**Background**

A mine-surveying service maps open pits for volume and slope reports. Its crews now walk the pit edges with poles, which is slow and dangerous in winter. It wants a multirotor mapping drone that one surveyor can carry to the rim, fly along planned lines and repair on site. It will take 60 a year.

**Goals**

- Carry a payload of 0.55 kg: the crews' full-frame compact camera, with a body of 113 × 68 × 33 mm, a lens 64 mm across and 56 mm long, a 1/4-20 tripod thread and an ISO 518 flash shoe.
- Fly for 27 minutes, hovering on 640 W. Crews charge 22.2 V lithium packs.
- Take off at 5.15 kg.
- Give full thrust of at least 1.6 times the take-off weight, for gusts.
- Look straight down on survey lines, which are flown 14° nose-down.
- Log the moment of each exposure against satellite position.

**Constraints**

- Rotors sweep no more than a 1 m square.
- With propellers off, it packs into a case of 600 × 600 × 250 mm inside.
- On the ground, the lens stays at least 50 mm clear.
- It survives a landing at three times its weight, and a 50 N sideways knock where it touches the ground.
- It works at −20 °C, in dust and wet snow.
- Anything outboard that breaks in a bad landing is changed in the field with hand tools, without soldering.
- Materials and bought parts cost at most €3,000 without the camera.
- The maker is a small light-engineering workshop. It can't cut carbon fibre, for want of dust extraction, and 60 a year won't pay for hardened moulds.

# The design

**Flying time against weight**

The energy comes first. 640 W for 0.45 h is 288 Wh, and I don't want to land on an empty pack. With a fifth held back I need 360 Wh. A six-cell pack of 16 Ah gives 22.2 × 16 = 355 Wh, within 2 % of that, and weighs 1.9 kg, more than a third of the allowed mass.

Low hover power wants large rotors, and the 1 m square limits them. Six rotors with 75 mm between tips could be only about 290 mm across, 0.40 m² of disc in all. Four at 406 mm give 0.52 m², so six would need about 14 % more induced power. I take four. Propellers of 457 mm would just fit the square at 989 mm, but their motors would span 595 mm and leave 5 mm in the case. With 406 mm propellers the motors stand 481 mm apart, 340 mm from the hub's axis.

Each rotor is to give 26 N at 5,800 rpm, which I estimate takes 0.6 N m. A 360 rpm/V outrunner gives 0.0265 N m per ampere, so that is 23 A, under the controller limit of 28 A. Its continuous rating is 0.45 N m, and hover needs only about 0.32. Direct drive therefore works and a reducer would only add mass. Thrust pulls the shaft up against a clip under the lower of two 695 bearings.

The arms are 25 × 23 mm carbon tube. From the outer clamp's edge to the motor is 254 mm; at 26 N and a modulus of 70 GPa the tip rises 26 × 254³ / (3 × 70,000 × 5,438) = 0.4 mm. Aluminium tube of the same size is no stiffer and adds about 26 g an arm. The workshop can't cut carbon, so the supplier cuts and drills the tubes.

**The hub, and its heat**

Two round plates, 210 mm across and 36 mm apart, hold the arms between them in split, milled clamps. The clamps of an arm are 34 mm apart, so a leg's 42 N in a hard landing becomes 42 × 292 / 34 = 361 N at the outer one. A bonded aluminium sleeve keeps them from crushing the tube.

The lower plate is 2 mm aluminium, because the four speed controllers are screwed to it on thermal paste and its rim stands out in moving air. The upper plate has no such duty. Phenolic laminate makes it about 90 g lighter, and the workshop can rout it. The wall between them is printed in nylon powder: its vents, bushing seats and socket seat would otherwise need a mould. The wall's openings for the battery socket and antenna lead run out at its foot, so it drops over a finished harness. The white ASA dome is vacuum formed over a turned plug, which asks for 3° of draft but costs little. It lets signals through to the satellite antenna beneath it.

**Legs that fit the case**

From lens to dome top is 218 mm. Add the 50 mm of ground clearance and fixed legs give at least 268 mm, too tall for the case. Loose legs get lost in snow. So each leg folds inward on a 5 mm pin, 34 mm under the arm's axis. It is 16 × 14 mm aluminium tube under a milled knuckle, with a notch for each position and a sprung latch.

A knock along the arm decides the latch. 50 N at the foot, 146 mm below the pivot, is 7.3 N m. If it comes from outside, the notch bears on the tooth 10.3 mm from the pivot, with about 710 N; if it comes from the hub's side, 8.5 mm from the pivot, with about 860 N. The tooth's flanks are arcs about the latch's own pin, so neither force can lift it. I make the latch of 7075. The tube sees 50 × 118 × 8 / 1,331 = 35 MPa at the knuckle's edge. Mount, knuckle and latch are milled; a few hundred a year don't justify castings.

**A steady camera and a warm battery**

A powered gimbal would add drives, mass and cost. The lines are flown at one attitude, so I fix the camera tilted 14° forward, and its axis is vertical when the nose drops by 14°. It slides into a printed cradle and the tripod screw holds it. The cradle sits on four hollow rubber balls of 2.4 N/mm. With about 0.6 kg on them it bounces at √(9,600 / 0.6) / 2π = 20 Hz, well below the rotors' 71 Hz. Two laser-cut trusses brace the yoke that carries the balls.

The pack is too tall for the hub, so it hangs below in a rack on four 78 mm posts. It wears a cloth jacket with 8 mm of foam against the cold. Three pads at its nose set it back to balance the camera. It slides in from behind, stops against the trusses and is held by a strap round the rear posts.

**Leads**

The pack's plug is rated 150 A; four controllers at their limit draw 112 A. Three phase leads run through each tube to a plug behind the tip, with 90 mm of coiled slack so that the plug can be drawn out. A small board closes the camera's shutter lines and passes the flash contact to the satellite receiver's event input.

**Putting it together and keeping it going**

Posts, yoke, controllers, soldered power board and saddles go on the lower plate. Wall, pod and arms follow, then the upper plate with its clamps. Tips with motors and legs come next, then trusses, rack, camera, avionics, dome and battery. Propellers go on last, after the motor test.

To change an arm, the crew slides the battery out, dismantles the arm's tip, unplugs the motor, lifts the dome, slackens four bolts and takes out one root screw. The ground plane has holes for the key. On the rear right arm the antenna clip is slackened too. A speed controller is worse: the upper plate must come off.

**Against the brief**

- Payload 0.55 kg: met. At three times its weight the camera sinks about 2 mm of the 3.5 mm it has.
- Take-off mass 5.15 kg: missed. My sum of the pieces is about 5.7 kg. The aluminium lower plate, rack floor and yoke are part of the excess.
- Hover on 640 W: missed. Power grows with mass to the 1.5, so 640 × (5.7 / 5.15)^1.5 = 745 W. That takes the brief's 640 W at 5.15 kg as given; it has to be measured on these rotors.
- 27 minutes: missed. 355 × 0.8 / 745 is 23 minutes. The lower plate has to cool the controllers, and rack floor and yoke weigh only about 0.13 kg together, so before release lighter cells must bring the pack down to 1.9 − 0.55 = 1.35 kg. They must hold 360 Wh, be tested at 112 A and at −20 °C, and sit further back, because they will shift the balance forward. The model still has the 1.9 kg pack, in its present place.
- Thrust 1.6 times weight: to be tested. The expected 4 × 26 N gives 104 / 56 = 1.86.
- View straight down at 14° nose-down: met by the fixed tilt.
- Exposure log: to be tested.
- Sweep within 1 m: met, 887 mm.
- Case: met, 544 × 544 × 218 mm. The lens is then the lowest point, 19 mm below the rack's floor, so a 30 mm block of stiff foam goes into the case under the rack. It keeps the lens 11 mm off the bottom and brings the height to 229 mm.
- Lens clearance 50 mm: met, 61 mm standing and about 59 mm in a hard landing.
- Landing at three times weight: to be tested. Each leg takes 5.7 × 9.81 × 3 / 4 = 42 N.
- 50 N knock: to be tested. Along the arm, the leg tube's 35 MPa, even tripled at a screw hole, stays well under the 240 MPa at which 6061-T6 yields, and the latch's neck I put at about 170 MPa, against some 500 for 7075-T6. Across the arm, the knock bends the fork's thin cheeks and twists the arm tube with 50 × 180 = 9 N m; I haven't proved either. Both must be worked out before release, and the cheeks made thicker if they would yield.
- Cold, dust and snow: to be tested. The motor leads are bedded in silicone, and tubes and hub drain. The motors and the hub's vents are open to the air, so the boards must be varnished, which isn't in the model yet.
- Field repair: met for arms, legs and motors, and for propellers, rod antenna and camera mount, which unscrew. For a bent rack post the arm above it must come out first, because it covers the post's upper screw. The workshop supplies spare arms with their sleeves bonded in, spare motors with their plugs soldered on, and spare mounts with their latches, whose pins are pressed in.
- €3,000: not costed; the parts list still has to be priced for 60 a year. The fixed camera, formed dome, printed wall and stock tubes serve it.

Three more weak spots stay open. With the give of clamps and plates an arm probably resonates near 55 Hz, which the rotors pass on their way to hover, so the workshop balances every propeller, spares too. A tap test on the first airframe must show where it lies; near the hover's 71 Hz, the arm needs a stiffer tube or root. The latch spring has a margin of only about 1.2 for 100,000 strokes, so samples must be cycled that often, and the spring redrawn if one breaks. The centre of mass lies about 8 mm ahead of the hub's axis, so the front rotors carry some 3 % more than their share; the place of the lighter pack has to correct this too.

design.py (build123d, millimetres) builds the pieces and their assembly, and ends with product, the parts list, where each made piece names the folder of its shop programs. Its other words: bodies: what moves as one, the first standing still; joins: how the copies of a body hold; joints: a tree, each at 0 in the pose drawn; after: joints that move first; holds_by: the pair that keeps a setting, or hand, or load; lifted: off the floor for this move; stops: copies that meet at the end of a range; springs: their two ends; cables: drawn only; order: each copy with the way it comes from, and how far; show: about six seconds of the product at work; yearly: how many are made in a year; spec: the ratings, loads, sizes and flows of such a product; drives: what moves each axis; tools: tool points with their payload; balances: it walks, flies, swims or balances. Part 1 of 3:

FILE: design.py
"""Survey quadcopter with a white dome, folding legs and a nadir camera. The nose points to -x."""

import functools
import math

from build123d import *


sin, cos, tan = (lambda a: math.sin(math.radians(a))), (lambda a: math.cos(math.radians(a))), (lambda a: math.tan(math.radians(a)))

# Layout
ARM_R, ARM_Z = 340, 180  # motor axis from the hub's axis; arm axis over the ground
CORNERS = ("front left", "rear left", "rear right", "front right")
ARMS = (225, 315, 45, 135)
BAYS = tuple(a - 45 for a in ARMS)  # the room between two arms, with the speed controller of the next
SENSES = (-1, 1, -1, 1)  # 1 turns anticlockwise
BLADES = (128, 50, 148, 48)
LAMINATE = "phenolic laminate"

# Fasteners
PITCH = {2.5: 0.45, 3: 0.5}
M3_CLEAR, M25_CLEAR = 3.2, 2.7
M3_COARSE = 3.6  # ISO 273 coarse, where the cut plate meets the printed wall
INSERT_D, INSERT_L = 4, 4
BOSS_D = 8
LEAD_IN, PIN_LEAD_IN = 0.5, 0.3  # chamfers of seats and forks, and of pin holes
SPACER_L, TOWER_L = 8, 40  # standoffs under the boards and under the ground plane
BALL_D, BALL_H, BALL_BELLY_R, BALL_NECK, BALL_BORE, BALL_HEAD, BALL_HEAD_T = 12, 8, 3.5, 6, 4, 9, 1.5  # hollow damping balls
DECK_BALL_WALL, CAMERA_BALL_WALL = 0.6, 1.2  # 0.5 N/mm each put the deck at 31 Hz, 2.4 N/mm the camera at 20; the rotors hover at 70
PLUG_GRIP = 0.05  # by which a plug's sprung contacts are wider than their socket
GROMMET_HOLE, GROMMET_BORE, GROMMET_D, GROMMET_LIP = 12, 8, 15, 2.5

# Arm
TUBE_D, TUBE_WALL, TUBE_FROM, TUBE_TO = 25, 1, 41, 348
TUBE_BORE = TUBE_D - 2 * TUBE_WALL
CLAMP_AT = (48, 82)  # along the arm
CLAMP_W, CLAMP_H, CLAMP_T, CLAMP_GAP, CLAMP_BOLT = 40, 18, 8, 0.3, 16
DRAIN_AT, DRAIN_D = 110, 2.5  # under the tube, outside the hub
SLEEVE_D, SLEEVE_BORE, SLEEVE_L, SLEEVE_HOLE = TUBE_BORE - 0.3, 20, 49, 3.6
SLEEVE_COLLAR_D, SLEEVE_COLLAR_T = TUBE_D - 0.4, 1  # stops on the tube's end, and passes the slackened clamps
TIP_PLUG_D, TIP_PLUG_L, TIP_CAP_T, TIP_RIB_D, TIP_RIBS = TUBE_BORE - 0.6, 18, 3, 1.4, 6
PHASE_D, PHASE_PITCH, PHASE_SPREAD = 3, 3.2, 24  # the motor's three leads: side by side, and in degrees where they leave the tube
MOTOR_PLUG_AT, MOTOR_PLUG_L, MOTOR_PLUG_D, POLE_R, POLES = 287, 30, 15, 4, (180, 300, 60)  # MT60 pair in the tube
COIL_R, COIL_TURNS, COIL_END = 8.5, 4, 92  # the slack of the leads behind it

# Hub
PLATE_T, PLATE_R = 2, 105
HUB_FLOOR, HUB_ROOF = ARM_Z - CLAMP_H, ARM_Z + CLAMP_H
HUB_UNDER, HUB_TOP = HUB_FLOOR - PLATE_T, HUB_ROOF + PLATE_T
WALL_R, WALL_T, WALL_FLAT = 100, 2, 97
LUG_R, LUG_ANGLE, LUG_T = 94.5, 20, 4  # screws of the dome ring
NOSE_W, NOSE_X = 28, -113
WAY_R = 44  # cable holes of the upper plate
SOCKET_Z, SOCKET_W, SOCKET_H, SOCKET_SCREWS, SOCKET_POLES = 170.5, 28, 13, 38, 14  # QS8 panel plug
CAMERA_LEAD_D, BUSH_HOLE, BUSH_FLATS, BUSH_PANEL, BUSH_HEAD, BUSH_HEAD_T, BUSH_L = 3.8, 8, 7.3, 1.6, 11, 4.8, 12  # strain relief
BUSH_ANGLES = (185, 175)  # of the camera lead and the flash lead
COAX_ANGLE, COAX_Z, COAX_NOTCH = 27, 166, 2.4
DRAIN_X, DRAIN_L, DRAIN_W = 43, 20, 4  # slots in the floor
VENT_ANGLES, VENT_W, VENT_H, VENT_Z = (18, 21.5, 25, 28.5), 3, 16, 178  # to each side of nose and tail
WALL_SCREW_ANGLES = (17, 29)  # to each side of the flanks' middles
SOCKET_FOOT_ANGLE = 15  # a wall screw at each end of the battery socket's seat leads the plug's force into the lower plate

# Dome
DOME_R, DOME_Z, DOME_H, DOME_T = 108.5, 194.5, 84.5, 1.6
DOME_DRAFT, DOME_FLANK_R, DOME_LEAN, DOME_EDGE_R = 3, 100, 26, 17
DOME_SCREW_Z = 204.5
RING_PLAY, RING_PAD, SKIRT_PLAY = 0.6, 5, 0.05  # the pads' width is an angle
RING_H, RING_BORE_R, GASKET_T, GASKET_BORE_R, GASKET_SQUEEZE = 9, 102.5, 6, 103.5, 0.9  # the skirt squeezes the foam by 25 to 33 %

# Motor mount, about the arm's axis under the motor
MOUNT_T, MOUNT_W, MOUNT_HIP, MOUNT_KNEE = 12, 30, -3, -15.5
MOUNT_BORE = TUBE_D + 0.1  # until the pinch bolt draws it shut
FLANGE_Z, FLANGE_T, FLANGE_L, FLANGE_R = 18, 2.5, 25, 5
PINCH_Z, GAP_Y, GAP_W, SLIT_W = 14.7, -4, 4, 1
FORK_W, FORK_SLOT, FORK_ROOF, FORK_R = 16, 10.2, -14.7, MOUNT_T / 2
PIVOT_Z, PIVOT_D, PIVOT_PLAY, PIVOT_TAPPED = -34, 5, 0.04, 5.5

# Leg, about its pivot
LEG_D, LEG_WALL, COLLAR_T, FOOT_T, FOOT_L, FOOT_GRIP = 16, 1, 2, 3, 11, 0.25
LEG_GAP, OVERTRAVEL, EDGE_BREAK = 0.15, 1.5, 0.4  # the collar swings clear of the fork, and meets it only so many degrees past each notch
LEG_SEAT = FORK_R + LEG_GAP
LEG_L = ARM_Z + PIVOT_Z - LEG_SEAT - COLLAR_T - FOOT_T
LEG_PLUG_D, LEG_PLUG_L = LEG_D - 2 * LEG_WALL - 0.25, 20
KNUCKLE_R, KNUCKLE_T, STRAP_OUT, STRAP_IN, SOCKET_D = 10.5, 10, 28, 23, 16.1
LEG_SCREWS = (-12, -23)
NOTCH_ANGLE, NOTCH_W, NOTCH_FLOOR, NOTCH_R, FOLD = 45, 4, 6.5, 1.6, 90
LATCH_AT, LATCH_PIN_D, LATCH_HUB_R, LATCH_W, LATCH_LIFT = (-3, 15), 2.5, 3.6, 9.7, 17
LATCH_PRESS, LATCH_PLAY = 0.02, 0.05  # of the hardened pin, in the fork and in the latch
TOOTH_RADII, TOOTH_TIP = (11, 14.6), 8  # about the latch's pin; from the leg's pivot
LEVER_AT, LEVER_ANGLE, LEVER_L, LEVER_W, LEVER_T = (11, 14), 38, 30, 14, 3
LEVER_NECK, LEVER_FLARE, LEVER_R, LEVER_EYE = 6, 2, 5, (19, 15, 7)  # the eye: middle along the lever, length, width
SPRING_X, SPRING_D, SPRING_WIRE, SPRING_COILS, SPRING_L, SPRING_FREE, SPRING_SINK = 3, 5, 0.7, 6, 8.5, 11.3, 1.2  # 12 N hold the latch shut with 74 N mm; a finger lifts it with 2 to 3 N
SPRING_HOLE, POCKET_X, POCKET_D = SPRING_D + 0.1, SPRING_X + 0.5, 6.2  # its seats in the fork's roof and in the latch
SPRING_Z = FORK_ROOF - PIVOT_Z + SPRING_SINK - SPRING_L

# Motor and propeller, from the motor's foot
MOTOR_Z = FLANGE_Z + FLANGE_T
MOTOR_R, MOTOR_H, MOTOR_PCD, MOTOR_TAPPED = 31.5, 33.5, 25, 4
RIM_Z, BAND_Z, BAND_TOP, BELL_WINDOWS = 4.8, 9, 20, 6
OUTLET_X, OUTLET_Z = 23, 2.3
STATOR_R, STATOR_Z, STATOR_H, STATOR_BORE, TEETH, MAGNETS = 27.8, 10.5, 8, 17, 24, 28
SHAFT_D, BEARING_D, BEARING_W, BEARINGS_Z = 5, 13, 4, (3, 20)  # 695 bearings
PILOT_D, PROP_SCREWS, PROP_TAPPED = 4, 12, 8  # propeller seat: 4 mm pilot, two M3 screws 12 apart
RISER_H, RISER_WAIST, HUB_D, HUB_T, CAP_T, CAP_SINK = 16, 17, 21, 3.5, 2.5, 6.8
BLADE = (  # radius, chord, twist, thickness
    (8, 12, 0, 3.3), (13, 15, 0, 3.3), (21, 17, 9, 3.3), (32, 25, 18, 3.2), (46, 38, 20, 3), (66, 46, 18, 2.8),
    (92, 44, 14, 2.4), (120, 37, 11, 2), (150, 29, 9, 1.7), (178, 21, 8, 1.3), (195, 14, 7, 1), (203, 6, 7, 0.7))

# Rack and battery
POST_X, POST_Y, POST_D, POST_L, TAPPED_L = 66, 60, 10, 78, 8
RACK_Z = HUB_UNDER - POST_L
RACK_EDGE, RACK_NOSE, RACK_NOSE_W = 7, -119, 48
JACKET_FRONT, JACKET_L, JACKET_W, JACKET_H, JACKET_R = -95, 236, 106, 74, 12
CLOTH_T, CAP_L, CAP_R = 1, 12, 9
FOAM_T, FRONT_PADS = 8, 3  # the pads ahead of the pack set it back, to balance the camera
PACK_W, PACK_H = JACKET_W - 2 * (CLOTH_T + FOAM_T), JACKET_H - 2 * (CLOTH_T + FOAM_T)
PACK_L, PACK_R = JACKET_L - 2 * CLOTH_T - (FRONT_PADS + 1) * FOAM_T, JACKET_R - CLOTH_T - FOAM_T
PACK_X, PACK_Z = JACKET_FRONT + CLOTH_T + FRONT_PADS * FOAM_T, RACK_Z + JACKET_H / 2
PANEL_L = JACKET_L - 2 * CAP_R
LEAD_D, LEAD_UP, LEAD_NOTCH_D, LEAD_NOTCH_UP = 5.5, 18, 32, 27  # 10 AWG leads and their notch in flap and foam, over the pack's middle
PATCH_W, PATCH_T, TAB_Y, TAB_SEWN = 25, 1, 28.5, 20  # squares of hook tape, and the loop tabs that shut the flap
STRAP_T, STRAP_W, STRAP_UP, STRAP_RETURN, STRAP_EASE = 2, PATCH_W, 2, 45, 7
STRAP_SLANT = (POST_D / 2 + (POST_D / 2 + STRAP_T / 2) * cos(STRAP_RETURN) - STRAP_T / 2 - PATCH_T - (STRAP_EASE + STRAP_T / 2) * (1 - cos(STRAP_RETURN))) / sin(STRAP_RETURN)
STRAP_LAP_X = POST_X + (POST_D / 2 + STRAP_T + STRAP_EASE) * sin(STRAP_RETURN) + STRAP_SLANT * cos(STRAP_RETURN)

# Radio pod and rod antenna
POD_W, POD_BACK, POD_DEEP, POD_H, POD_R, POD_T = 88, -56, 36, 53, 28, 2
POD_SCREWS, POD_WAY = ((-37, -61.5), (37, -61.5)), (30.6, -73)
POD_BOSS_D, POD_TUNNEL, POD_SEAT, DRIVER_HOLE = 10.4, 6.5, 4, 4.2  # the pod is unscrewed from below, through the rack's floor
CLINCH_HOLE, CLINCH_SHANK, CLINCH_D, CLINCH_H = 4.2, 0.9, 6.3, 1.5  # self-clinching nuts
SWITCH_ANGLE, SWITCH_Z, PEEP_ANGLE, PEEP_Z, PEEP_D = -50, 150, -61, 116, 2  # round the pod's rear corner
SWITCH_D, SWITCH_L, BEZEL_D, BEZEL_T, BUTTON_D, SWITCH_SEAT_D, SWITCH_SEAT_T = 8, 11, 9.5, 1, 5, 12, 3  # the arming switch
WHISKER_X, WHISKER_Z = (-14, 9), 156.5
CLIP_AT, CLIP_L, CLIP_D, CLIP_EAR, CLIP_BOLT_Z = 166, 10, 30, 11, 17.5
CLIP_BORE = TUBE_D + 0.3  # until its bolt draws it shut
ROD_Z, ROD_D, ROD_L = -17.5, 8, 147
SMA_D, SMA_PITCH, SMA_MATED = 6.35, 0.706, 5  # SMA, IEC 61169-15, 1/4-36: the antenna seats on the jack's end, clear of the nut
JACK_L, JACK_NUT_FLATS, JACK_NUT_T = 18, 7.9, 1.8  # the jack's thread, and the nut that holds it in the clip with 0.3 N m

# Camera, about its lens mount: x toward the tripod socket, z toward its back
CAMERA_AT, CAMERA_TILT = (-176, 0, 123), 14
CAMERA_H, CAMERA_W, CAMERA_T, LENS_D, LENS_L = 68, 113, 33, 64, 56
TRIPOD_Z, TRIPOD_D = 16, 6.35  # 1/4-20 UNC
CRADLE_T, CRADLE_PLAY, CRADLE_LIP = 3, 0.3, 10  # play and lips
PLUG_AT = (14, 17)
SHOE_Y, SHOE_H, SHOE_W, SHOE_L, SHOE_SLOT, SHOE_SLOT_H, SHOE_MOUTH, SHOE_FLOOR = -8, 5, 21, 18, 18.6, 2, 12.5, 1.5  # ISO 518 accessory shoe
ADAPTER_H = 8
TRUSS_Y, TRUSS_T, STRUT_W = 20, 3, 3.5
TRUSS_NOSE, TRUSS_KNEE, TRUSS_HIGH, TIES = (29, -7.5), (45, -7.5), (47, 27), ((37, -7.5), (56, -7.5))
BAR_X, BROW_X, BAR_W, BAR_H, BAR_SCREW_Y = -106, -122, 8, 12, 5.5  # cross bars between the trusses

# Camera yoke: four damping balls stand round the camera's centre of mass, so that a bump doesn't tilt it
YOKE_T, YOKE_TAIL, YOKE_SHOULDER, YOKE_BEAM, YOKE_ARM_W = 3, -101, -116, -130, 14
BALLS_X, BALL_Y = (-210, -141), 73
PEG_X, PEG_D, PEG_HOLE = -198, 4, 8  # the cradle's pegs hang free in the yoke, and keep it there if the balls tear
YOKE_Z, EAR_Z = HUB_UNDER - YOKE_T, HUB_UNDER + BALL_H

# Electronics
POWER_W, POWER_DIAGONAL, POWER_HOLES, BOARD_T = 76, 77, 30.5, 1.6
MAIN_PAD_X, MAIN_PAD_Y, MAIN_PAD_D, BRANCH_PAD_X, BRANCH_PADS_Y, BRANCH_PAD_D = 22, 5.5, 4.4, 32, (-7, -14), 2.15
FEED_PADS, SENSE_PAD = ((-6, -8), (-6, 8)), (0, 23)
ESC_X, ESC_SIZE, ESC_SCREWS, ESC_PORT_Z, ESC_PHASES_Y = 64, (24, 44, 9), ((0, -16), (0, 16)), 11.5, (6, 10, 14)
DECK_W, DECK_HOLES = 64, 52
PILOT_SIZE, PILOT_SCREWS = (55, 38, 16), ((-20, -12), (20, 12))
REGULATORS_X, REGULATOR_SIZE, REGULATOR_SCREWS = (64, 85), (18, 40, 10), ((0, -15), (0, 15))
GNSS_Y, GNSS_SIZE, GNSS_SCREWS = 75, (50, 34, 12), ((-20, 0), (20, 0))
TRIGGER_X, TRIGGER_SIZE, TRIGGER_HOLES = -76, (32, 54), (24, 46)
TRIGGER_PORTS = {"controller": (9, 14), "camera": (9, -6), "supply": (-9, -9), "event": (-9, 8), "flash": (9, 5)}
TOWER_R, PLANE_D, PLANE_T = 65, 150, 1
KEY_HOLE, SMA_HOLE = 5, 12  # in the ground plane: for a key to the inner clamp bolts, and for the antenna lead's plug
ANTENNA_D, ANTENNA_H, ANTENNA_SCREWS = 70, 22, ((-24, 0), (24, 0), (0, -24), (0, 24))
COMPASS_X, COMPASS_SIZE, COMPASS_SCREWS = -57, (20, 28, 8), ((0, -9), (0, 9))
RADIO_SIZE, RECEIVER_SIZE = (57, 13, 30), (34, 9, 22)
DECK_Z, TRIGGER_Z, POWER_Z, PLANE_Z = HUB_TOP + BALL_H, HUB_TOP + SPACER_L, HUB_FLOOR + SPACER_L, HUB_TOP + TOWER_L

ON_BASE = (Align.CENTER, Align.CENTER, Align.MIN)
UP, DOWN = (0, 0, 1), (0, 0, -1)


def turned(point, angle):
    """A point of the plane, turned about the origin."""
    return point[0] * cos(angle) - point[1] * sin(angle), point[0] * sin(angle) + point[1] * cos(angle)


def moved(points, x=0, y=0):
    return [(p[0] + x, p[1] + y) for p in points]


def corners(x, y):
    return [(-x, -y), (x, -y), (x, y), (-x, y)]


def facing(at, way):
    """A place whose z points along way."""
    return Plane(origin=at, z_dir=way).location


def bore(at, way, d, depth):
    with Locations(facing(at, way)):
        Cylinder(d / 2, depth, align=ON_BASE, mode=Mode.SUBTRACT)


def lead_in(at, way, d, size):
    """A chamfer round the mouth of a bore."""
    with Locations(facing(at, way)):
        Cone(d / 2 + size, d / 2, size, align=ON_BASE, mode=Mode.SUBTRACT)


def tapped(at, way, m, depth):
    """A blind thread, with its core hole three pitches deeper."""
    bore(at, way, m, depth)
    bore(at, way, m - PITCH[m], depth + 3 * PITCH[m])


def insert_hole(at, way, depth=INSERT_L + 2.5):
    bore(at, way, INSERT_D, depth)


def half_section(points):
    """The face that a turned piece is revolved from: points are (radius, z)."""
    with BuildSketch(Plane.XZ) as section:
        Polygon(*points, align=None)
    return section.sketch


def strut(a, b, width):
    with Locations(((a[0] + b[0]) / 2, (a[1] + b[1]) / 2)):
        SlotCenterToCenter(math.dist(a, b), width, rotation=math.degrees(math.atan2(b[1] - a[1], b[0] - a[0])))


def plate(outline, holes, thickness):
    """A flat piece: holes are {diameter: places}."""
    with BuildPart() as flat:
        extrude(outline, amount=thickness)
        for d, places in holes.items():
            with Locations(*places):
                Hole(d / 2)
    return flat.part


# Hole patterns
CLAMP_BOLTS = [turned((r, side * CLAMP_BOLT), a) for a in ARMS for r in CLAMP_AT for side in (-1, 1)]
CLAMP_SCREWS = [turned((r, 0), a) for a in ARMS for r in CLAMP_AT]
ROOT_SCREWS = [turned((CLAMP_AT[0], 0), a) for a in ARMS]
WALL_SCREWS = [turned((LUG_R, 0), flank + side * a) for flank in (90, 270) for side in (-1, 1) for a in WALL_SCREW_ANGLES]
WALL_SCREWS += [turned((LUG_R, 0), side * SOCKET_FOOT_ANGLE) for side in (-1, 1)]
POSTS = corners(POST_X, POST_Y)
BAR_SCREWS, BROW_SCREWS = ([(x, -BAR_SCREW_Y), (x, BAR_SCREW_Y)] for x in (BAR_X, BROW_X))
CAMERA_BALLS, PEGS = ([(x, side * BALL_Y) for x in row for side in (-1, 1)] for row in (BALLS_X, (PEG_X,)))
POWER_SCREWS = corners(POWER_HOLES / 2, POWER_HOLES / 2)
MAIN_PADS = [(MAIN_PAD_X, side * MAIN_PAD_Y) for side in (-1, 1)]
BRANCH_PADS = [turned((BRANCH_PAD_X, y), b) for b in BAYS for y in BRANCH_PADS_Y]
ESC_HOLES = [turned(p, b) for b in BAYS for p in moved(ESC_SCREWS, ESC_X)]
LUGS = [turned((LUG_R, 0), b + LUG_ANGLE) for b in BAYS]
WAYS = [turned((WAY_R, 0), b) for b in BAYS]
DECK_BALLS = corners(DECK_HOLES / 2, DECK_HOLES / 2)
TOWERS = [turned((TOWER_R, 0), a) for a in ARMS]
TRIGGER_SCREWS = corners(TRIGGER_HOLES[0] / 2, TRIGGER_HOLES[1] / 2)
MODULE_HOLES = [p for x in REGULATORS_X for p in moved(REGULATOR_SCREWS, x)] + moved(GNSS_SCREWS, 0, GNSS_Y)
PLANE_SCREWS = [*ANTENNA_SCREWS, *moved(COMPASS_SCREWS, COMPASS_X)]
MOTOR_SCREWS = [turned((MOTOR_PCD / 2, 0), a) for a in (45, 135, 225, 315)]
PROP_HOLES = [(-PROP_SCREWS / 2, 0), (PROP_SCREWS / 2, 0)]
LOWER_PLATE_HOLES = {M3_CLEAR: [*CLAMP_BOLTS, *ROOT_SCREWS, *POSTS, *BAR_SCREWS, *POWER_SCREWS, *ESC_HOLES], M3_COARSE: WALL_SCREWS, CLINCH_HOLE: POD_SCREWS, GROMMET_HOLE: [POD_WAY]}
UPPER_PLATE_HOLES = {M3_CLEAR: [*CLAMP_BOLTS, *CLAMP_SCREWS, *LUGS, *TOWERS, *moved(TRIGGER_SCREWS, TRIGGER_X), *MODULE_HOLES], BALL_NECK: DECK_BALLS, GROMMET_HOLE: WAYS}
RACK_FLOOR_HOLES = {M3_CLEAR: [*POSTS, *BAR_SCREWS], DRIVER_HOLE: POD_SCREWS}
YOKE_HOLES = {M3_CLEAR: [*BAR_SCREWS, *BROW_SCREWS], BALL_NECK: CAMERA_BALLS, PEG_HOLE: PEGS}
DECK_PLATE_HOLES = {M3_CLEAR: PILOT_SCREWS, BALL_NECK: DECK_BALLS}
GROUND_PLANE_HOLES = {M3_CLEAR: [*TOWERS, *PLANE_SCREWS], KEY_HOLE: [p for p in CLAMP_BOLTS if math.hypot(*p) < PLANE_D / 2], SMA_HOLE: [(0, 0)]}


# Hub

def lower_plate_outline():
    with BuildSketch() as outline:
        Circle(PLATE_R)
        with Locations((NOSE_X / 2, 0)):
            Rectangle(-NOSE_X, NOSE_W)
        fillet(outline.vertices().filter_by(lambda v: v.X < 0), 4)
        with PolarLocations(DRAIN_X, len(BAYS)):
            SlotOverall(DRAIN_L, DRAIN_W, rotation=90, mode=Mode.SUBTRACT)  # drains, just outside the power board's edge
    return outline.sketch


def make_lower_plate():
    """The speed controllers' heat sink: they are screwed to it on thermal paste."""
    return plate(lower_plate_outline(), LOWER_PLATE_HOLES, PLATE_T)


def upper_plate_outline():
    with BuildSketch() as outline:
        Circle(PLATE_R)
    return outline.sketch


def make_upper_plate():
    return plate(upper_plate_outline(), UPPER_PLATE_HOLES, PLATE_T)


BUSHES = [Plane((*turned((WALL_R, 0), a), ARM_Z), UP, (cos(a), sin(a), 0)) for a in BUSH_ANGLES]


def make_hub_wall():
    """Its openings for the battery socket and the antenna's lead run out at the foot, so that it is lowered over the finished harness."""
    height, socket_z = HUB_ROOF - HUB_FLOOR, SOCKET_Z - HUB_FLOOR
    with BuildPart() as wall:
        with BuildSketch():
            for inset, mode in ((0, Mode.ADD), (WALL_T, Mode.SUBTRACT)):
                with BuildSketch(mode=mode):
                    Circle(WALL_R - inset)
                    Rectangle(2 * (WALL_FLAT - inset), 2 * (WALL_FLAT - inset), rotation=45, mode=Mode.INTERSECT)  # a flat for each arm
        extrude(amount=height)
        with Locations(*[(x, y, height - 10) for x, y in LUGS]):
            Cylinder(BOSS_D / 2 + 0.5, 10, align=ON_BASE)
        with Locations(*WALL_SCREWS):
            Cylinder(BOSS_D / 2 + 0.5, 8, align=ON_BASE)
        with Locations((WALL_R - 3.5, 0, 0)):
            Box(7, SOCKET_SCREWS + 12, 2 * socket_z + 2, align=ON_BASE)  # flat seat of the battery socket
        with Locations((WALL_R, 0, 0)):
            Box(20, SOCKET_W + 0.5, socket_z + SOCKET_H / 2 + 0.25, align=ON_BASE, mode=Mode.SUBTRACT)
        for side in (-1, 1):
            insert_hole((WALL_R, side * SOCKET_SCREWS / 2, socket_z), (-1, 0, 0), 8)
        for x, y in LUGS:
            insert_hole((x, y, height), DOWN)
        for x, y in WALL_SCREWS:
            insert_hole((x, y, 0), UP)
        for a in ARMS:
            bore((0, 0, CLAMP_H), (cos(a), sin(a), 0), TUBE_D + 0.5, WALL_R)
        for bush in BUSHES:
            seat = Plane(bush.origin - Vector(0, 0, HUB_FLOOR), bush.x_dir, bush.z_dir)
            bore(seat.offset(-BUSH_PANEL).origin, -seat.z_dir, BUSH_HEAD + 1, WALL_T)  # the wall is thinned for the bushing
            with BuildSketch(seat):
                Circle(BUSH_HOLE / 2)
                Rectangle(BUSH_HOLE, BUSH_FLATS, mode=Mode.INTERSECT)
            extrude(amount=-WALL_T, mode=Mode.SUBTRACT)
        vents = [(end + side * a, VENT_Z - HUB_FLOOR, VENT_H, VENT_W) for end in (0, 180) for side in (-1, 1) for a in VENT_ANGLES]  # air goes in at the nose and out at the tail
        for a, z, length, width in [*vents, (COAX_ANGLE, 0, 2 * (COAX_Z - HUB_FLOOR) + COAX_NOTCH, COAX_NOTCH)]:
            with BuildSketch(Plane((*turned((WALL_R, 0), a), z), UP, (cos(a), sin(a), 0))):
                SlotOverall(length, width)
            extrude(amount=-WALL_T - 0.5, mode=Mode.SUBTRACT)
    return wall.part


def clamp_outline():
    """Half a tube clamp, about the tube's axis; its flat back lies on a hub plate."""
    with BuildSketch() as outline:
        with Locations((0, -CLAMP_GAP)):
            Rectangle(CLAMP_W, CLAMP_H - CLAMP_GAP, align=(Align.CENTER, Align.MAX))
        Circle(TUBE_D / 2, mode=Mode.SUBTRACT)
        chamfer(outline.vertices().group_by(Axis.Y)[-1].sort_by(Axis.X)[1:3], LEAD_IN)
    return outline.sketch


def clamp_half(bolt_hole):
    with BuildPart() as clamp:
        extrude(clamp_outline(), amount=CLAMP_T / 2, both=True)
        for x in (-CLAMP_BOLT, 0, CLAMP_BOLT):
            bore((x, -CLAMP_H, 0), (0, 1, 0), bolt_hole if x else 3, CLAMP_H)
    return clamp.part


def make_root_clamp():
    """The upper half: a screw in its tapped middle hole keeps it on the upper plate."""
    return clamp_half(M3_CLEAR)


def make_root_saddle():
    """The lower half, tapped through: it is screwed to the lower plate, and takes the clamp bolts from above.
    The screw in the inner saddle's middle reaches into the tube and stops it twisting; with that out and four bolts slack, the arm draws out alone."""
    return clamp_half(3)


def dome_section(inset, below=0):
    """The dome's room from its rim up, set in from the outside."""
    flank, edge = DOME_FLANK_R - inset, DOME_EDGE_R - inset
    skirt = DOME_H - inset - flank * (sin(DOME_LEAN) - sin(DOME_DRAFT)) - edge * (1 - sin(DOME_LEAN))
    rim = DOME_R - inset / cos(DOME_DRAFT)
    with BuildSketch(Plane.XZ) as section:
        with BuildLine():
            side = Line((rim + below * tan(DOME_DRAFT), -below), (rim - skirt * tan(DOME_DRAFT), skirt))
            belly = JernArc(side @ 1, side % 1, flank, DOME_LEAN - DOME_DRAFT)
            shoulder = JernArc(belly @ 1, belly % 1, edge, 90 - DOME_LEAN)
            Polyline(shoulder @ 1, (0, (shoulder @ 1).Y), (0, -below), side @ 0)
        make_face()
    return section.sketch


def dome_radius(z, inset=0):
    return DOME_R - inset / cos(DOME_DRAFT) - (z - DOME_Z) * tan(DOME_DRAFT)


def dome_screw(angle, inset=0):
    """Where a dome screw's axis crosses the skirt, so far under its outside, and the way that points out."""
    way = Vector(cos(angle) * cos(DOME_DRAFT), sin(angle) * cos(DOME_DRAFT), sin(DOME_DRAFT))
    return Vector(*turned((dome_radius(DOME_SCREW_Z), 0), angle), DOME_SCREW_Z) - way * inset, way


def make_dome():
    with BuildPart() as dome:
        revolve(dome_section(0), Axis.Z)
        revolve(dome_section(DOME_T), Axis.Z, mode=Mode.SUBTRACT)
        for b in BAYS:
            at, way = dome_screw(b, -1)
            bore(at - Vector(0, 0, DOME_Z), -way, 3.4, DOME_T + 2)
    return dome.part


def make_dome_ring():
    """Carries the dome on four pads, between which the skirt has room."""
    with BuildPart() as ring:
        for play, arc, starts in ((RING_PLAY, 360, (0,)), (SKIRT_PLAY, RING_PAD, [b - RING_PAD / 2 for b in BAYS])):
            foot, top = (dome_radius(z, DOME_T + play) for z in (HUB_TOP, HUB_TOP + RING_H))
            section = half_section([(RING_BORE_R, 0), (foot, 0), (top, RING_H), (RING_BORE_R, RING_H)])
            for start in starts:
                revolve(Rot(0, 0, start) * section, Axis.Z, arc)
        with BuildSketch():
            with PolarLocations(LUG_R + 3, len(BAYS), LUG_ANGLE):
                SlotCenterToCenter(6, 9)
        extrude(amount=LUG_T)
        with BuildSketch():
            with PolarLocations(RING_BORE_R - 1, len(BAYS)):
                RectangleRounded(6, 10, 1.5)
        extrude(amount=RING_H)
        with Locations(*LUGS):
            Hole(3.4 / 2)
        for b in BAYS:
            at, way = dome_screw(b, DOME_T - 0.5)
            insert_hole(at - Vector(0, 0, HUB_TOP), -way, 10)
    return ring.part


def gasket_outline():
    with BuildSketch() as outline:
        Circle(round(dome_radius(HUB_TOP + RING_H, DOME_T) + GASKET_SQUEEZE, 1))
        Circle(GASKET_BORE_R, mode=Mode.SUBTRACT)
    return outline.sketch


def make_dome_gasket():
    return plate(gasket_outline(), {}, GASKET_T)


# Arm

def make_arm_tube():
    """Stock carbon tube, which its supplier cuts, chamfers and drills: the shop's machines cut no carbon."""
    with BuildPart() as tube:
        with BuildSketch(Plane.YZ.offset(TUBE_FROM)):
            Circle(TUBE_D / 2)
            Circle(TUBE_BORE / 2, mode=Mode.SUBTRACT)
        extrude(amount=TUBE_TO - TUBE_FROM)
        chamfer(tube.edges().filter_by(GeomType.CIRCLE).group_by(SortBy.RADIUS)[-1], PIN_LEAD_IN)
        bore((CLAMP_AT[0], 0, 0), DOWN, M3_CLEAR, TUBE_D)
        bore((DRAIN_AT, 0, 0), DOWN, DRAIN_D, TUBE_D)
        bore((ARM_R, -TUBE_D, 0), (0, 1, 0), M3_CLEAR, 2 * TUBE_D)
    return tube.part


def make_root_sleeve():
    """Bonded into the tube up to its collar, so that the clamps can't crush it; a pin through both holes clocks it while the glue sets."""
    with BuildPart() as sleeve:
        Cylinder(SLEEVE_D / 2, SLEEVE_L, align=ON_BASE)
        chamfer(sleeve.edges().filter_by(GeomType.CIRCLE).sort_by(Axis.Z)[-1], LEAD_IN)
        with Locations((0, 0, -SLEEVE_COLLAR_T)):
            Cylinder(SLEEVE_COLLAR_D / 2, SLEEVE_COLLAR_T, align=ON_BASE)
        Hole(SLEEVE_BORE / 2)
        bore((0, 0, CLAMP_AT[0] - TUBE_FROM), (1, 0, 0), SLEEVE_HOLE, TUBE_D)
    return sleeve.part


PHASE_WAYS = [turned(((TUBE_BORE - PHASE_D) / 2, 0), k * PHASE_SPREAD - 90) for k in (-1, 0, 1)]


def make_tip_plug():
    """Closes the tube: ribs centre it, the cross bolt holds it, and each of the motor's leads fills a groove, bedded in silicone. Its origin is the tube's end."""
    with BuildPart() as plug:
        with BuildSketch(Plane.YZ):
            Circle(TUBE_D / 2)
        extrude(amount=TIP_CAP_T)
        with BuildSketch(Plane.YZ):
            Circle(TIP_PLUG_D / 2)
        extrude(amount=-TIP_PLUG_L)
        fillet(plug.faces().sort_by(Axis.X)[-1].edges(), 1)
        chamfer(plug.faces().sort_by(Axis.X)[0].edges(), 0.8)
        with BuildSketch(Plane.YZ):
            with PolarLocations((TUBE_BORE - TIP_RIB_D) / 2 - 0.02, TIP_RIBS, -45, 270, endpoint=True):
                Circle(TIP_RIB_D / 2)
        extrude(amount=3 - TIP_PLUG_L)
        bore((TIP_CAP_T, 0, 0), (-1, 0, 0), TUBE_D - 4, 0.8)
        with BuildSketch(Plane.YZ):
            for y, z in PHASE_WAYS:
                strut((y, z), (2 * y, 2 * z), PHASE_D)
        extrude(amount=TIP_PLUG_L, both=True, mode=Mode.SUBTRACT)
        bore((ARM_R - TUBE_TO, -TUBE_D, 0), (0, 1, 0), M3_CLEAR, 2 * TUBE_D)
    return plug.part


def mount_outline():
    """The mount as seen along the arm, before the fork is slotted."""
    half = [(MOUNT_W / 2, MOTOR_Z), (MOUNT_W / 2, MOUNT_HIP), (FORK_W / 2, MOUNT_KNEE), (FORK_W / 2, PIVOT_Z - FORK_R)]
    with BuildSketch() as outline:
        Polygon(*[(-y, z) for y, z in half], *half[::-1], align=None)
        fillet(outline.vertices().filter_by(lambda v: abs(v.Y - MOUNT_HIP) < 0.01), 12)
        fillet(outline.vertices().filter_by(lambda v: abs(v.Y - MOUNT_KNEE) < 0.01), 6)
    return outline.sketch


def make_motor_mount():
    with BuildPart() as mount:
        extrude(Plane.YZ * mount_outline(), amount=MOUNT_T / 2, both=True)
        fillet(mount.edges().filter_by(Axis.Y).group_by(Axis.Z)[0].group_by(Axis.X)[0], FORK_R)  # about the pivot: the leg folds round this corner
        with BuildSketch(Plane.XY.offset(FLANGE_Z)):
            RectangleRounded(FLANGE_L, MOUNT_W, FLANGE_R)
        extrude(amount=FLANGE_T)
        with BuildSketch(Plane.YZ):
            Circle(MOUNT_BORE / 2)
            strut((GAP_Y, 0), (GAP_Y, FLANGE_Z - GAP_W / 2), GAP_W)  # gap and slit free the jaw that the pinch bolt draws
            with Locations((GAP_Y, FLANGE_Z)):
                Rectangle(MOUNT_W, SLIT_W, align=Align.MAX)
            with Locations((0, FORK_ROOF)):
                Rectangle(FORK_SLOT, -2 * PIVOT_Z, align=(Align.CENTER, Align.MAX))
            with Locations((0, PIVOT_Z - FORK_R)):
                Trapezoid(FORK_SLOT + 2 * LEAD_IN, 2 * LEAD_IN, 45, align=(Align.CENTER, Align.MIN))  # the fork's mouth
        extrude(amount=MOUNT_T, both=True, mode=Mode.SUBTRACT)
        for side in (-1, 1):
            lead_in((side * MOUNT_T / 2, 0, 0), (-side, 0, 0), MOUNT_BORE, LEAD_IN)
        for x, y in MOTOR_SCREWS:
            bore((x, y, MOTOR_Z), DOWN, M3_CLEAR, FLANGE_T)
        for x, z, d in MOUNT_CROSS_HOLES:
            bore((x, -MOUNT_W, z), (0, 1, 0), d, 2 * MOUNT_W)
        for x, z, d in MOUNT_CROSS_HOLES[2:]:
            lead_in((x, FORK_W / 2, z), (0, -1, 0), d, PIN_LEAD_IN)
        bore((SPRING_X, 0, FORK_ROOF), UP, SPRING_HOLE, SPRING_SINK)
    return mount.part


# Pinch bolt, cross bolt, latch pin and pivot. The pinch bolt pulls along its hole, whose thin walls to seat and slit carry nothing.
MOUNT_CROSS_HOLES = ((0, PINCH_Z, M3_CLEAR), (0, 0, M3_CLEAR), (LATCH_AT[0], PIVOT_Z + LATCH_AT[1], LATCH_PIN_D - LATCH_PRESS), (0, PIVOT_Z, PIVOT_D))


def make_antenna_clip():
    with BuildPart() as clip:
        with BuildSketch(Plane.YZ):
            Circle(CLIP_D / 2)
            strut((0, 0), (0, ROD_Z), SMA_D + 4)
            with Locations((0, CLIP_BOLT_Z - 3)):
                RectangleRounded(CLIP_EAR, 13, 1.5)
            Circle(CLIP_BORE / 2, mode=Mode.SUBTRACT)
            with Locations((0, ROD_Z)):
                Circle(SMA_D / 2 + 0.15, mode=Mode.SUBTRACT)
            Rectangle(2, CLIP_D, align=(Align.CENTER, Align.MIN), mode=Mode.SUBTRACT)
        extrude(amount=CLIP_L / 2, both=True)
        for side in (-1, 1):
            lead_in((side * CLIP_L / 2, 0, 0), (-side, 0, 0), CLIP_BORE, LEAD_IN)
        bore((0, -CLIP_D, CLIP_BOLT_Z), (0, 1, 0), 2.9, 2 * CLIP_D)
    return clip.part


# Leg

def knuckle_outline(notched=True):
    with BuildSketch() as outline:
        Circle(KNUCKLE_R)
        for side, length in ((1, STRAP_OUT), (-1, STRAP_IN)):
            with Locations((side * KNUCKLE_R / 2, -length / 2)):
                Rectangle(KNUCKLE_R, length)
        if notched:
            with PolarLocations(NOTCH_FLOOR + 4, 2, NOTCH_ANGLE, FOLD, endpoint=True):
                RectangleRounded(8, NOTCH_W, NOTCH_R, mode=Mode.SUBTRACT)  # standing and folded
    return outline.sketch


def make_leg_knuckle():
    with BuildPart() as knuckle:
        extrude(Plane.XZ * knuckle_outline(notched=False), amount=KNUCKLE_T / 2, both=True)
        chamfer(knuckle.faces().filter_by(Axis.Y).edges(), EDGE_BREAK)  # leads it into the fork
        extrude(Plane.XZ * knuckle_outline(), amount=KNUCKLE_T, both=True, mode=Mode.INTERSECT)
        bore((0, 0, -LEG_SEAT), DOWN, SOCKET_D, STRAP_OUT)
        bore((0, -KNUCKLE_T, 0), (0, 1, 0), PIVOT_D, 2 * KNUCKLE_T)
        lead_in((0, KNUCKLE_T / 2, 0), (0, -1, 0), PIVOT_D, PIN_LEAD_IN)
        for side, z in KNUCKLE_SCREWS:
            bore((0, 0, z), (side, 0, 0), M25_CLEAR, KNUCKLE_R)
    return knuckle.part


KNUCKLE_SCREWS = ((1, LEG_SCREWS[0]), (1, LEG_SCREWS[1]), (-1, LEG_SCREWS[0]))


def make_leg_plug():
    top, under = -LEG_SEAT, -LEG_SEAT - COLLAR_T
    end, r = under - LEG_PLUG_L, LEG_PLUG_D / 2
    with BuildPart() as plug:
        revolve(half_section([(0, top), (LEG_D / 2, top), (LEG_D / 2, under), (r, under), (r, end + LEAD_IN), (r - LEAD_IN, end), (0, end)]), Axis.Z)
        chamfer(plug.faces().sort_by(Axis.Z)[-1].edges(), EDGE_BREAK)  # leads collar and tube into the knuckle
        for z in LEG_SCREWS:
            bore((-LEG_D, 0, z), (1, 0, 0), 2.5, 2 * LEG_D)
    return plug.part


def make_leg_tube():
    with BuildPart() as tube:
        with BuildSketch(Plane.XY.offset(-LEG_SEAT - COLLAR_T)):
            Circle(LEG_D / 2)
            Circle(LEG_D / 2 - LEG_WALL, mode=Mode.SUBTRACT)
        extrude(amount=-LEG_L)
        for side, z in KNUCKLE_SCREWS:
            bore((0, 0, z), (side, 0, 0), M25_CLEAR, LEG_D)
    return tube.part


def make_pivot_pin():
    with BuildPart() as pin:
        Cylinder((PIVOT_D - PIVOT_PLAY) / 2, FORK_W)
        chamfer(pin.edges().filter_by(GeomType.CIRCLE), 0.3)
        for side in (-1, 1):
            tapped((0, 0, side * FORK_W / 2), (0, 0, -side), 2.5, PIVOT_TAPPED)
    return pin.part


def on_lever(point):
    """A point (x, z) about the leg's pivot, in the latch's axes, whose x runs along the lever."""
    return turned(point, LEVER_ANGLE)


def on_hub(point):
    """Where the upper tangent from a point meets the latch's hub."""
    dx, dz = point[0] - LATCH_AT[0], point[1] - LATCH_AT[1]
    angle = math.degrees(math.atan2(dz, dx) + math.acos(LATCH_HUB_R / math.hypot(dx, dz)))
    return moved([turned((LATCH_HUB_R, 0), angle)], *LATCH_AT)[0]


LEVER_X, LEVER_TOP = on_lever(LEVER_AT)


def latch_outline():
    """The tooth's flanks are arcs about the latch's pin, so that no load on the leg lifts it. The belly runs straight from hub to knuckle, clear of the folded leg's strap."""
    (x, z), pin = LATCH_AT, on_lever(LATCH_AT)
    lean = math.degrees(math.atan2(z, x) - math.acos((KNUCKLE_R + LATCH_HUB_R) / math.hypot(x, z)))
    belly = (*moved([turned((-LATCH_HUB_R, 0), lean)], x, z), turned((KNUCKLE_R, 0), lean))
    heel = moved([turned((MOUNT_T / 2 - x, FORK_ROOF - PIVOT_Z - z), -LATCH_LIFT)], x, z)[0]  # meets the fork's roof when lifted
    relief = moved([turned((TOOTH_RADII[0] - NOTCH_R + bite, 0), angle) for bite, angle in ((0.05, -36), (-0.6, -52))], x, z)  # at the tooth's root, for the cutter
    with BuildSketch() as outline:
        with Locations(pin):
            Circle(LATCH_HUB_R)
        Polygon(*map(on_lever, (LATCH_AT, *belly, (2, 8), (8, 7), LEVER_AT, heel, on_hub(heel))), align=None)
        Circle(KNUCKLE_R, mode=Mode.SUBTRACT)
        with BuildSketch():
            with Locations(pin):
                Circle(TOOTH_RADII[1])
                Circle(TOOTH_RADII[0], mode=Mode.SUBTRACT)
            with Locations(on_lever(turned((TOOTH_TIP + 3.5, 0), NOTCH_ANGLE))):
                Rectangle(7, 3 * NOTCH_W, rotation=NOTCH_ANGLE + LEVER_ANGLE, mode=Mode.INTERSECT)
        with Locations((LEVER_X, LEVER_TOP)):
            Rectangle(LEVER_L, LEVER_T, align=(Align.MIN, Align.MAX))
        fillet(outline.vertices().filter_by(lambda v: abs(v.Y - LEVER_TOP + LEVER_T) < 0.01).sort_by(Axis.X)[0], 3)
        with BuildSketch(mode=Mode.SUBTRACT):
            strut(*map(on_lever, relief), 2 * NOTCH_R)
    return outline.sketch


def lever_eye():
    with BuildSketch() as eye:
        with Locations((LEVER_X + LEVER_EYE[0], 0)):
            SlotOverall(*LEVER_EYE[1:])
    return eye.sketch


def make_leg_latch():
    """It is pinned before the leg goes in, hanging down with its spring slack; the pin is pressed flush against a flat anvil."""
    with BuildPart() as latch:
        extrude(Plane.XZ * latch_outline(), amount=LEVER_W / 2, both=True)
        fillet(latch.edges().filter_by(Axis.Z).group_by(Axis.X)[-1], LEVER_R)
        with BuildSketch():  # narrowed to go between the fork's cheeks
            with Locations(*[(LEVER_X + LEVER_NECK, side * (LATCH_W + LEVER_W) / 2) for side in (-1, 1)]):
                RectangleRounded(2 * LEVER_L, LEVER_W, LEVER_FLARE, align=(Align.MAX, Align.CENTER))
        extrude(amount=LEVER_TOP, mode=Mode.SUBTRACT)
        extrude(lever_eye(), amount=LEVER_TOP, mode=Mode.SUBTRACT)
        x, z = on_lever(LATCH_AT)
        bore((x, -LEVER_W, z), (0, 1, 0), LATCH_PIN_D + LATCH_PLAY, 2 * LEVER_W)
        lead_in((x, LATCH_W / 2, z), (0, -1, 0), LATCH_PIN_D + LATCH_PLAY, PIN_LEAD_IN)
        (x, z), (dx, dz) = on_lever((POCKET_X, SPRING_Z)), on_lever((0, 1))
        bore((x, 0, z), (dx, 0, dz), POCKET_D, SPRING_L)
    return latch.part


def make_latch_spring():
    with BuildPart() as spring:
        Cylinder(SPRING_D / 2, SPRING_L, align=ON_BASE)
        Hole(SPRING_D / 2 - SPRING_WIRE)
    return spring.part


def make_foot():
    """A ribbed plug for 16 mm tube; the tube's end lies on z = 0. Its ribs are drawn bent over in the bore."""
    with BuildPart() as foot:
        Cylinder(LEG_D / 2, FOOT_T, align=ON_BASE)
        fillet(foot.faces().sort_by(Axis.Z)[-1].edges(), 1.2)
        with Locations((0, 0, -FOOT_L)):
            Cylinder(LEG_D / 2 - LEG_WALL - 1.2, FOOT_L, align=ON_BASE)
        with Locations(*[(0, 0, -2.4 * k) for k in range(1, 5)]):
            Cylinder(LEG_D / 2 - LEG_WALL + FOOT_GRIP / 2, 0.9, align=ON_BASE)
        bore((0, 0, 0), DOWN, LEG_D - 2 * LEG_WALL - 4.8, FOOT_L)
    return foot.part


# Motor: a bought outrunner

def make_motor_base():
    low, high = BEARINGS_Z
    seat, tube = BEARING_D / 2, STATOR_BORE / 2
    with BuildPart() as base:
        revolve(half_section([(seat, 0), (16, 0), (27, 3), (27, 4.3), (18, 4.3), (16, 6), (tube + 1, 6), (tube + 1, STATOR_Z), (tube, STATOR_Z),
                              (tube, high + BEARING_W), (seat, high + BEARING_W), (seat, high), (seat - 0.8, high), (seat - 0.8, low + BEARING_W), (seat, low + BEARING_W)]), Axis.Z)
        with Locations((OUTLET_X, 0, OUTLET_Z)):
            Box(8, 3 * PHASE_PITCH + 1, 4.2, align=(Align.MAX, Align.CENTER, Align.CENTER))  # the leads' outlet
            Box(8, 3 * PHASE_PITCH + 1, 10, align=(Align.MIN, Align.CENTER, Align.CENTER), mode=Mode.SUBTRACT)
        with PolarLocations(21.5, 5, 60, 240, endpoint=True):
            Cylinder(3.4, 12, mode=Mode.SUBTRACT)
        for x, y in MOTOR_SCREWS:
            bore((x, y, 0), UP, 3, MOTOR_TAPPED)
    return base.part


def make_motor_stator():
    with BuildPart() as stator:
        with BuildSketch(Plane.XY.offset(STATOR_Z)):
            Circle(16)
            with PolarLocations(21.2, TEETH):
                Rectangle(11.4, 2)
            with PolarLocations(STATOR_R - 0.8, TEETH):
                Rectangle(1.3, 5.4)
            Circle(STATOR_BORE / 2, mode=Mode.SUBTRACT)
        extrude(amount=STATOR_H)
    return stator.part


def make_motor_windings():
    middle = STATOR_Z + STATOR_H / 2
    with BuildPart() as coils:
        with Locations((0, 0, middle)):
            with PolarLocations(21.4, TEETH):
                Box(9.6, 4.1, STATOR_H + 3.6)
                Box(9.6, 2, STATOR_H, mode=Mode.SUBTRACT)
        revolve(half_section([(15, STATOR_Z - 2.5), (17.5, STATOR_Z - 2.5), (17.5, STATOR_Z - 1), (15, STATOR_Z - 1)]), Axis.Z)  # the wires from coil to coil
    return coils.part


def make_bearing_outer():
    with BuildPart() as ring:
        Cylinder(BEARING_D / 2, BEARING_W, align=ON_BASE)
        Hole(7.7 / 2)
    return ring.part

def make_bearing_inner():
    with BuildPart() as ring:
        Cylinder(7.6 / 2, BEARING_W, align=ON_BASE)
        Hole(SHAFT_D / 2)
    return ring.part


def make_motor_shaft():
    r, groove = SHAFT_D / 2, BEARINGS_Z[0] - 0.7
    with BuildPart() as shaft:
        revolve(half_section([(0, 1), (r, 1), (r, groove), (2, groove), (2, BEARINGS_Z[0]), (r, BEARINGS_Z[0]), (r, MOTOR_H), (PILOT_D / 2 - 0.02, MOTOR_H),
                              (PILOT_D / 2 - 0.02, MOTOR_H + 3.6), (PILOT_D / 2 - 0.4, MOTOR_H + 4), (0, MOTOR_H + 4)]), Axis.Z)
    return shaft.part


def make_motor_clip():
    with BuildPart() as clip:
        with BuildSketch(Plane.XY.offset(BEARINGS_Z[0] - 0.7)):
            Circle(3.7)
            Circle(2, mode=Mode.SUBTRACT)
            Rectangle(4, 3.3, align=(Align.MIN, Align.CENTER), mode=Mode.SUBTRACT)
        extrude(amount=0.7)
    return clip.part


def make_motor_bell():
    under = BEARINGS_Z[1] + BEARING_W
    with BuildPart() as bell:
        with BuildSketch(Plane.XZ) as section:
            Polygon((SHAFT_D / 2, under), (3.6, under), (3.6, under + 1.5), (10, under + 1.5), (10, 29.5), (MOTOR_R - 3, 22), (MOTOR_R - 3, BAND_TOP), (MOTOR_R, BAND_TOP),
                    (MOTOR_R, 23), (12, 31), (RISER_WAIST / 2 + 1, MOTOR_H), (SHAFT_D / 2, MOTOR_H), align=None)
            fillet(section.vertices().group_by(Axis.X)[-1].sort_by(Axis.Y)[-1], 2)
        revolve(axis=Axis.Z)
        with BuildSketch(Plane.XY.offset(BAND_TOP)) as windows:
            with PolarLocations(20, BELL_WINDOWS):
                Polygon((-6.5, -3.5), (6, -9.5), (6, 9.5), (-6.5, 3.5), align=None)
            fillet(windows.vertices(), 3.2)
        extrude(amount=MOTOR_H, mode=Mode.SUBTRACT)
        for x, y in PROP_HOLES:
            bore((x, y, MOTOR_H), DOWN, 3, PROP_TAPPED)
    return bell.part


def make_motor_band():
    """The steel ring with its magnets."""
    with BuildPart() as band:
        with BuildSketch(Plane.XY.offset(BAND_Z)):
            Circle(MOTOR_R - 0.1)
            Circle(MOTOR_R - 1.5, mode=Mode.SUBTRACT)
            with PolarLocations(STATOR_R + 1.3, MAGNETS):
                Rectangle(2, 5)
        extrude(amount=BAND_TOP - BAND_Z)
    return band.part


def make_motor_rim():
    with BuildPart() as rim:
        revolve(half_section([(MOTOR_R - 3, RIM_Z), (MOTOR_R - 1, RIM_Z), (MOTOR_R, RIM_Z + 1.2), (MOTOR_R, BAND_Z), (MOTOR_R - 3, BAND_Z)]), Axis.Z)
    return rim.part


# Propeller

RISER_PROFILE = ((RISER_WAIST / 2, 0), (RISER_WAIST / 2, RISER_H - 6), (HUB_D / 2, RISER_H - 3), (HUB_D / 2, RISER_H),
                 (PILOT_D / 2 - 0.02, RISER_H), (PILOT_D / 2 - 0.02, RISER_H + 2.7), (PILOT_D / 2 - 0.32, RISER_H + 3))
RISER_PILOT_DEEP = 6


def make_propeller_riser():
    with BuildPart() as riser:
        revolve(half_section([(0, 0), *RISER_PROFILE, (0, RISER_PROFILE[-1][1])]), Axis.Z)
        bore((0, 0, 0), UP, PILOT_D, RISER_PILOT_DEEP)
        with Locations(*PROP_HOLES):
            Hole(M3_CLEAR / 2)
    return riser.part


def make_propeller_cap():
    with BuildPart() as cap:
        Cylinder(HUB_D / 2, CAP_T, align=ON_BASE)
        with Locations(*[(x, y, CAP_T) for x, y in PROP_HOLES]):
            CounterSinkHole(M3_CLEAR / 2, CAP_SINK / 2, counter_sink_angle=90)
    return cap.part


def aerofoil(radius, chord, twist, thickness, sense):
    """A blade's section, set about a line a third of the chord behind its leading edge; the root is symmetric."""
    camber, axis = 0.04 * chord * min(twist / 7, 1), 0.5 - 0.17 * min(twist / 7, 1)

    def point(t, side):
        y, z = turned(((axis - t) * chord, 4 * camber * (t * (1 - t) - axis * (1 - axis)) + side * thickness * (1.22 * math.sqrt(t) * (1 - t) + 0.06 * t)), twist)
        return radius, sense * y, z + HUB_T / 2

    steps = (1, 0.8, 0.6, 0.4, 0.22, 0.08, 0.015)
    points = [point(t, 1) for t in steps] + [point(0, 0)] + [point(t, -1) for t in steps[::-1]]
    return Face(Wire([Edge.make_spline([Vector(p) for p in points], parameters=list(range(len(points)))), Edge.make_line(points[-1], points[0])]))


def make_propeller(sense):
    with BuildPart() as blade:
        loft([aerofoil(*row, sense) for row in BLADE])
    with BuildPart() as propeller:
        Cylinder(HUB_D / 2, HUB_T, align=ON_BASE)
        with PolarLocations(0, 2):
            add(blade.part)
        Hole(PILOT_D / 2)
        with Locations(*PROP_HOLES):
            Hole(M3_CLEAR / 2)
    return propeller.part


# Rack

def make_rack_post():
    with BuildPart() as post:
        Cylinder(POST_D / 2, POST_L, align=ON_BASE)
        chamfer(post.edges().filter_by(GeomType.CIRCLE), 0.3)
        tapped((0, 0, 0), UP, 3, TAPPED_L)
        tapped((0, 0, POST_L), DOWN, 3, TAPPED_L)
    return post.part


def rack_floor_outline():
    x, y = POST_X + RACK_EDGE, POST_Y + RACK_EDGE
    with BuildSketch() as outline:
        Polygon((x, -y), (x, y), (-POST_X - 3, y), (RACK_NOSE, RACK_NOSE_W / 2), (RACK_NOSE, -RACK_NOSE_W / 2), (-POST_X - 3, -y), align=None)
        fillet(outline.vertices(), RACK_EDGE)
        with Locations((-8, 0)):
            with GridLocations(70, 48, 2, 2):
                RectangleRounded(60, 38, 8, mode=Mode.SUBTRACT)
    return outline.sketch


def make_rack_floor():
    return plate(rack_floor_outline(), RACK_FLOOR_HOLES, PLATE_T)


def pod_outline(inset):
    with BuildSketch() as outline:
        with Locations((0, POD_BACK - POD_DEEP / 2)):
            Rectangle(POD_W - 2 * inset, POD_DEEP - 2 * inset)
        fillet(outline.vertices().group_by(Axis.Y)[0], POD_R - inset)
        fillet(outline.vertices().group_by(Axis.Y)[-1], 3 - inset)
    return outline.sketch


def on_pod(angle, z):
    """A place on the pod's rear corner; z points out."""
    x, y = turned((POD_R, 0), angle)
    return Plane((POD_W / 2 - POD_R + x, POD_BACK - POD_DEEP + POD_R + y, z), z_dir=(x, y, 0))


def make_radio_pod():
    """Hangs from the lower plate, which lies on z = 0."""
    with BuildPart() as pod:
        extrude(pod_outline(0), amount=-POD_H)
        extrude(pod_outline(POD_T), amount=POD_T - POD_H, mode=Mode.SUBTRACT)
        with Locations(*[(x, y, -POD_H) for x, y in POD_SCREWS]):
            Cylinder(POD_BOSS_D / 2, POD_H, align=ON_BASE)
        for x, y in POD_SCREWS:
            bore((x, y, 0), DOWN, 3.4, POD_SEAT)
            bore((x, y, -POD_SEAT), DOWN, POD_TUNNEL, POD_H)
        seat, peep = on_pod(SWITCH_ANGLE, SWITCH_Z - HUB_UNDER), on_pod(PEEP_ANGLE, PEEP_Z - HUB_UNDER)
        with BuildSketch(seat):
            Circle(SWITCH_SEAT_D / 2)  # flat seat of the arming switch
        extrude(amount=-SWITCH_SEAT_T)
        bore(seat.origin, -seat.z_dir, SWITCH_D + 0.3, SWITCH_SEAT_T)
        bore(peep.origin, -peep.z_dir, PEEP_D, POD_T + 0.5)  # shows the receiver's lamp
        for x, y in CLAMP_BOLTS + WALL_SCREWS:
            bore((x, y, 0), DOWN, 7, 3.6)  # room for the screws' heads
        for x in WHISKER_X:
            bore((x, POD_BACK - POD_DEEP, WHISKER_Z - HUB_UNDER), (0, 1, 0), 2.5, POD_T)
    return pod.part


# Battery and jacket, along x about the pack's axis

def make_battery():
    with BuildPart() as pack:
        with BuildSketch(Plane.YZ):
            RectangleRounded(PACK_W, PACK_H, PACK_R)
        extrude(amount=PACK_L)
    return pack.part


SEAM_GAP = 0.2


def make_jacket_sleeve():
    with BuildPart() as sleeve:
        with BuildSketch(Plane.YZ):
            RectangleRounded(JACKET_W, JACKET_H, JACKET_R)
            RectangleRounded(JACKET_W - 2 * CLOTH_T, JACKET_H - 2 * CLOTH_T, JACKET_R - CLOTH_T, mode=Mode.SUBTRACT)
            Rectangle(SEAM_GAP, JACKET_H, align=(Align.CENTER, Align.MIN), mode=Mode.SUBTRACT)
        extrude(amount=JACKET_L - 2 * CAP_L)
    return sleeve.part


def cap_block(inset, below=0):
    with BuildPart() as block:
        with BuildSketch(Plane.XY.offset(-below)):
            RectangleRounded(JACKET_H - 2 * inset, JACKET_W - 2 * inset, JACKET_R - inset)
        extrude(amount=below + CAP_L - inset)
        fillet(block.faces().sort_by(Axis.Z)[-1].edges(), CAP_R - inset)
    return block.part


def make_jacket_nose():
    with BuildPart() as cap:
        add(cap_block(0))
        add(cap_block(CLOTH_T), mode=Mode.SUBTRACT)
    return cap.part


def make_jacket_flap():
    """Sewn to the sleeve along the bottom; its notch is open to the top, so it swings down off the leads and the pack comes out with its plug on."""
    with BuildPart() as cap:
        add(make_jacket_nose())
        bore((-LEAD_NOTCH_UP, 0, CAP_L), DOWN, LEAD_NOTCH_D, CAP_L)
    return cap.part


TAB_R = CAP_R + PATCH_T


def make_flap_tab():
    """Loop tape, sewn to the flap's back, which lies on x = 0; it reaches over the seam to a hook patch on the sleeve, whose top lies on z = 0."""
    middle = TAB_R + CLOTH_T / 2
    with BuildPart() as tab:
        with BuildSketch(Plane.XZ):
            with BuildLine():
                sewn = Line((CLOTH_T / 2, -CAP_R - TAB_SEWN), (CLOTH_T / 2, -CAP_R))
                bend = JernArc(sewn @ 1, sewn % 1, middle, 90)
                Line(bend @ 1, (-CAP_L - PATCH_W, (bend @ 1).Y))
            trace(line_width=CLOTH_T)
        extrude(amount=PATCH_W / 2, both=True)
    return tab.part


def make_hook_patch():
    with BuildPart() as patch:
        Box(PATCH_W, PATCH_W, PATCH_T, align=ON_BASE)
    return patch.part


def foam_outline(length, width):
    with BuildSketch() as outline:
        Rectangle(length, width)
    return outline.sketch


def make_foam_top():
    return plate(foam_outline(PANEL_L, JACKET_W - 2 * JACKET_R), {}, FOAM_T)


def make_foam_side():
    return plate(foam_outline(PANEL_L, JACKET_H - 2 * JACKET_R), {}, FOAM_T)


def foam_pad_outline():
    with BuildSketch() as outline:
        RectangleRounded(PACK_H, PACK_W, PACK_R)
        with Locations((-LEAD_NOTCH_UP, 0)):
            Circle(LEAD_NOTCH_D / 2, mode=Mode.SUBTRACT)
    return outline.sketch


def make_foam_pad():
    return plate(foam_pad_outline(), {}, FOAM_T)


def make_battery_strap():
    """Loop tape round the jacket's tail, pile outward; each end goes round a post, and the hook patch sewn to it grips the pile with 60 N."""
    side, back = JACKET_W / 2 + STRAP_T / 2, JACKET_FRONT + JACKET_L + STRAP_T / 2
    corner, loop = CAP_R + STRAP_T / 2, POST_D / 2 + STRAP_T / 2
    with BuildPart() as strap:
        with BuildSketch():
            with BuildLine():
                tail = Line((back, 0), (back, side - corner))
                bend = JernArc(tail @ 1, tail % 1, corner, 90)
                flank = Line(bend @ 1, (POST_X, side))
                eye = JernArc(flank @ 1, flank % 1, loop, -180 - STRAP_RETURN)
                slant = Line(eye @ 1, eye @ 1 + (eye % 1) * STRAP_SLANT)
                ease = JernArc(slant @ 1, slant % 1, STRAP_EASE + STRAP_T / 2, STRAP_RETURN)
                Line(ease @ 1, ease @ 1 + (ease % 1) * PATCH_W)
            trace(line_width=STRAP_T)
            mirror(about=Plane.XZ)
        extrude(amount=STRAP_W)
    return strap.part


# Camera and its mount

def from_camera(point):
    """A point (x, z) of the camera's side view, in the aircraft's."""
    return moved([turned(point, -CAMERA_TILT)], CAMERA_AT[0], CAMERA_AT[2])[0]
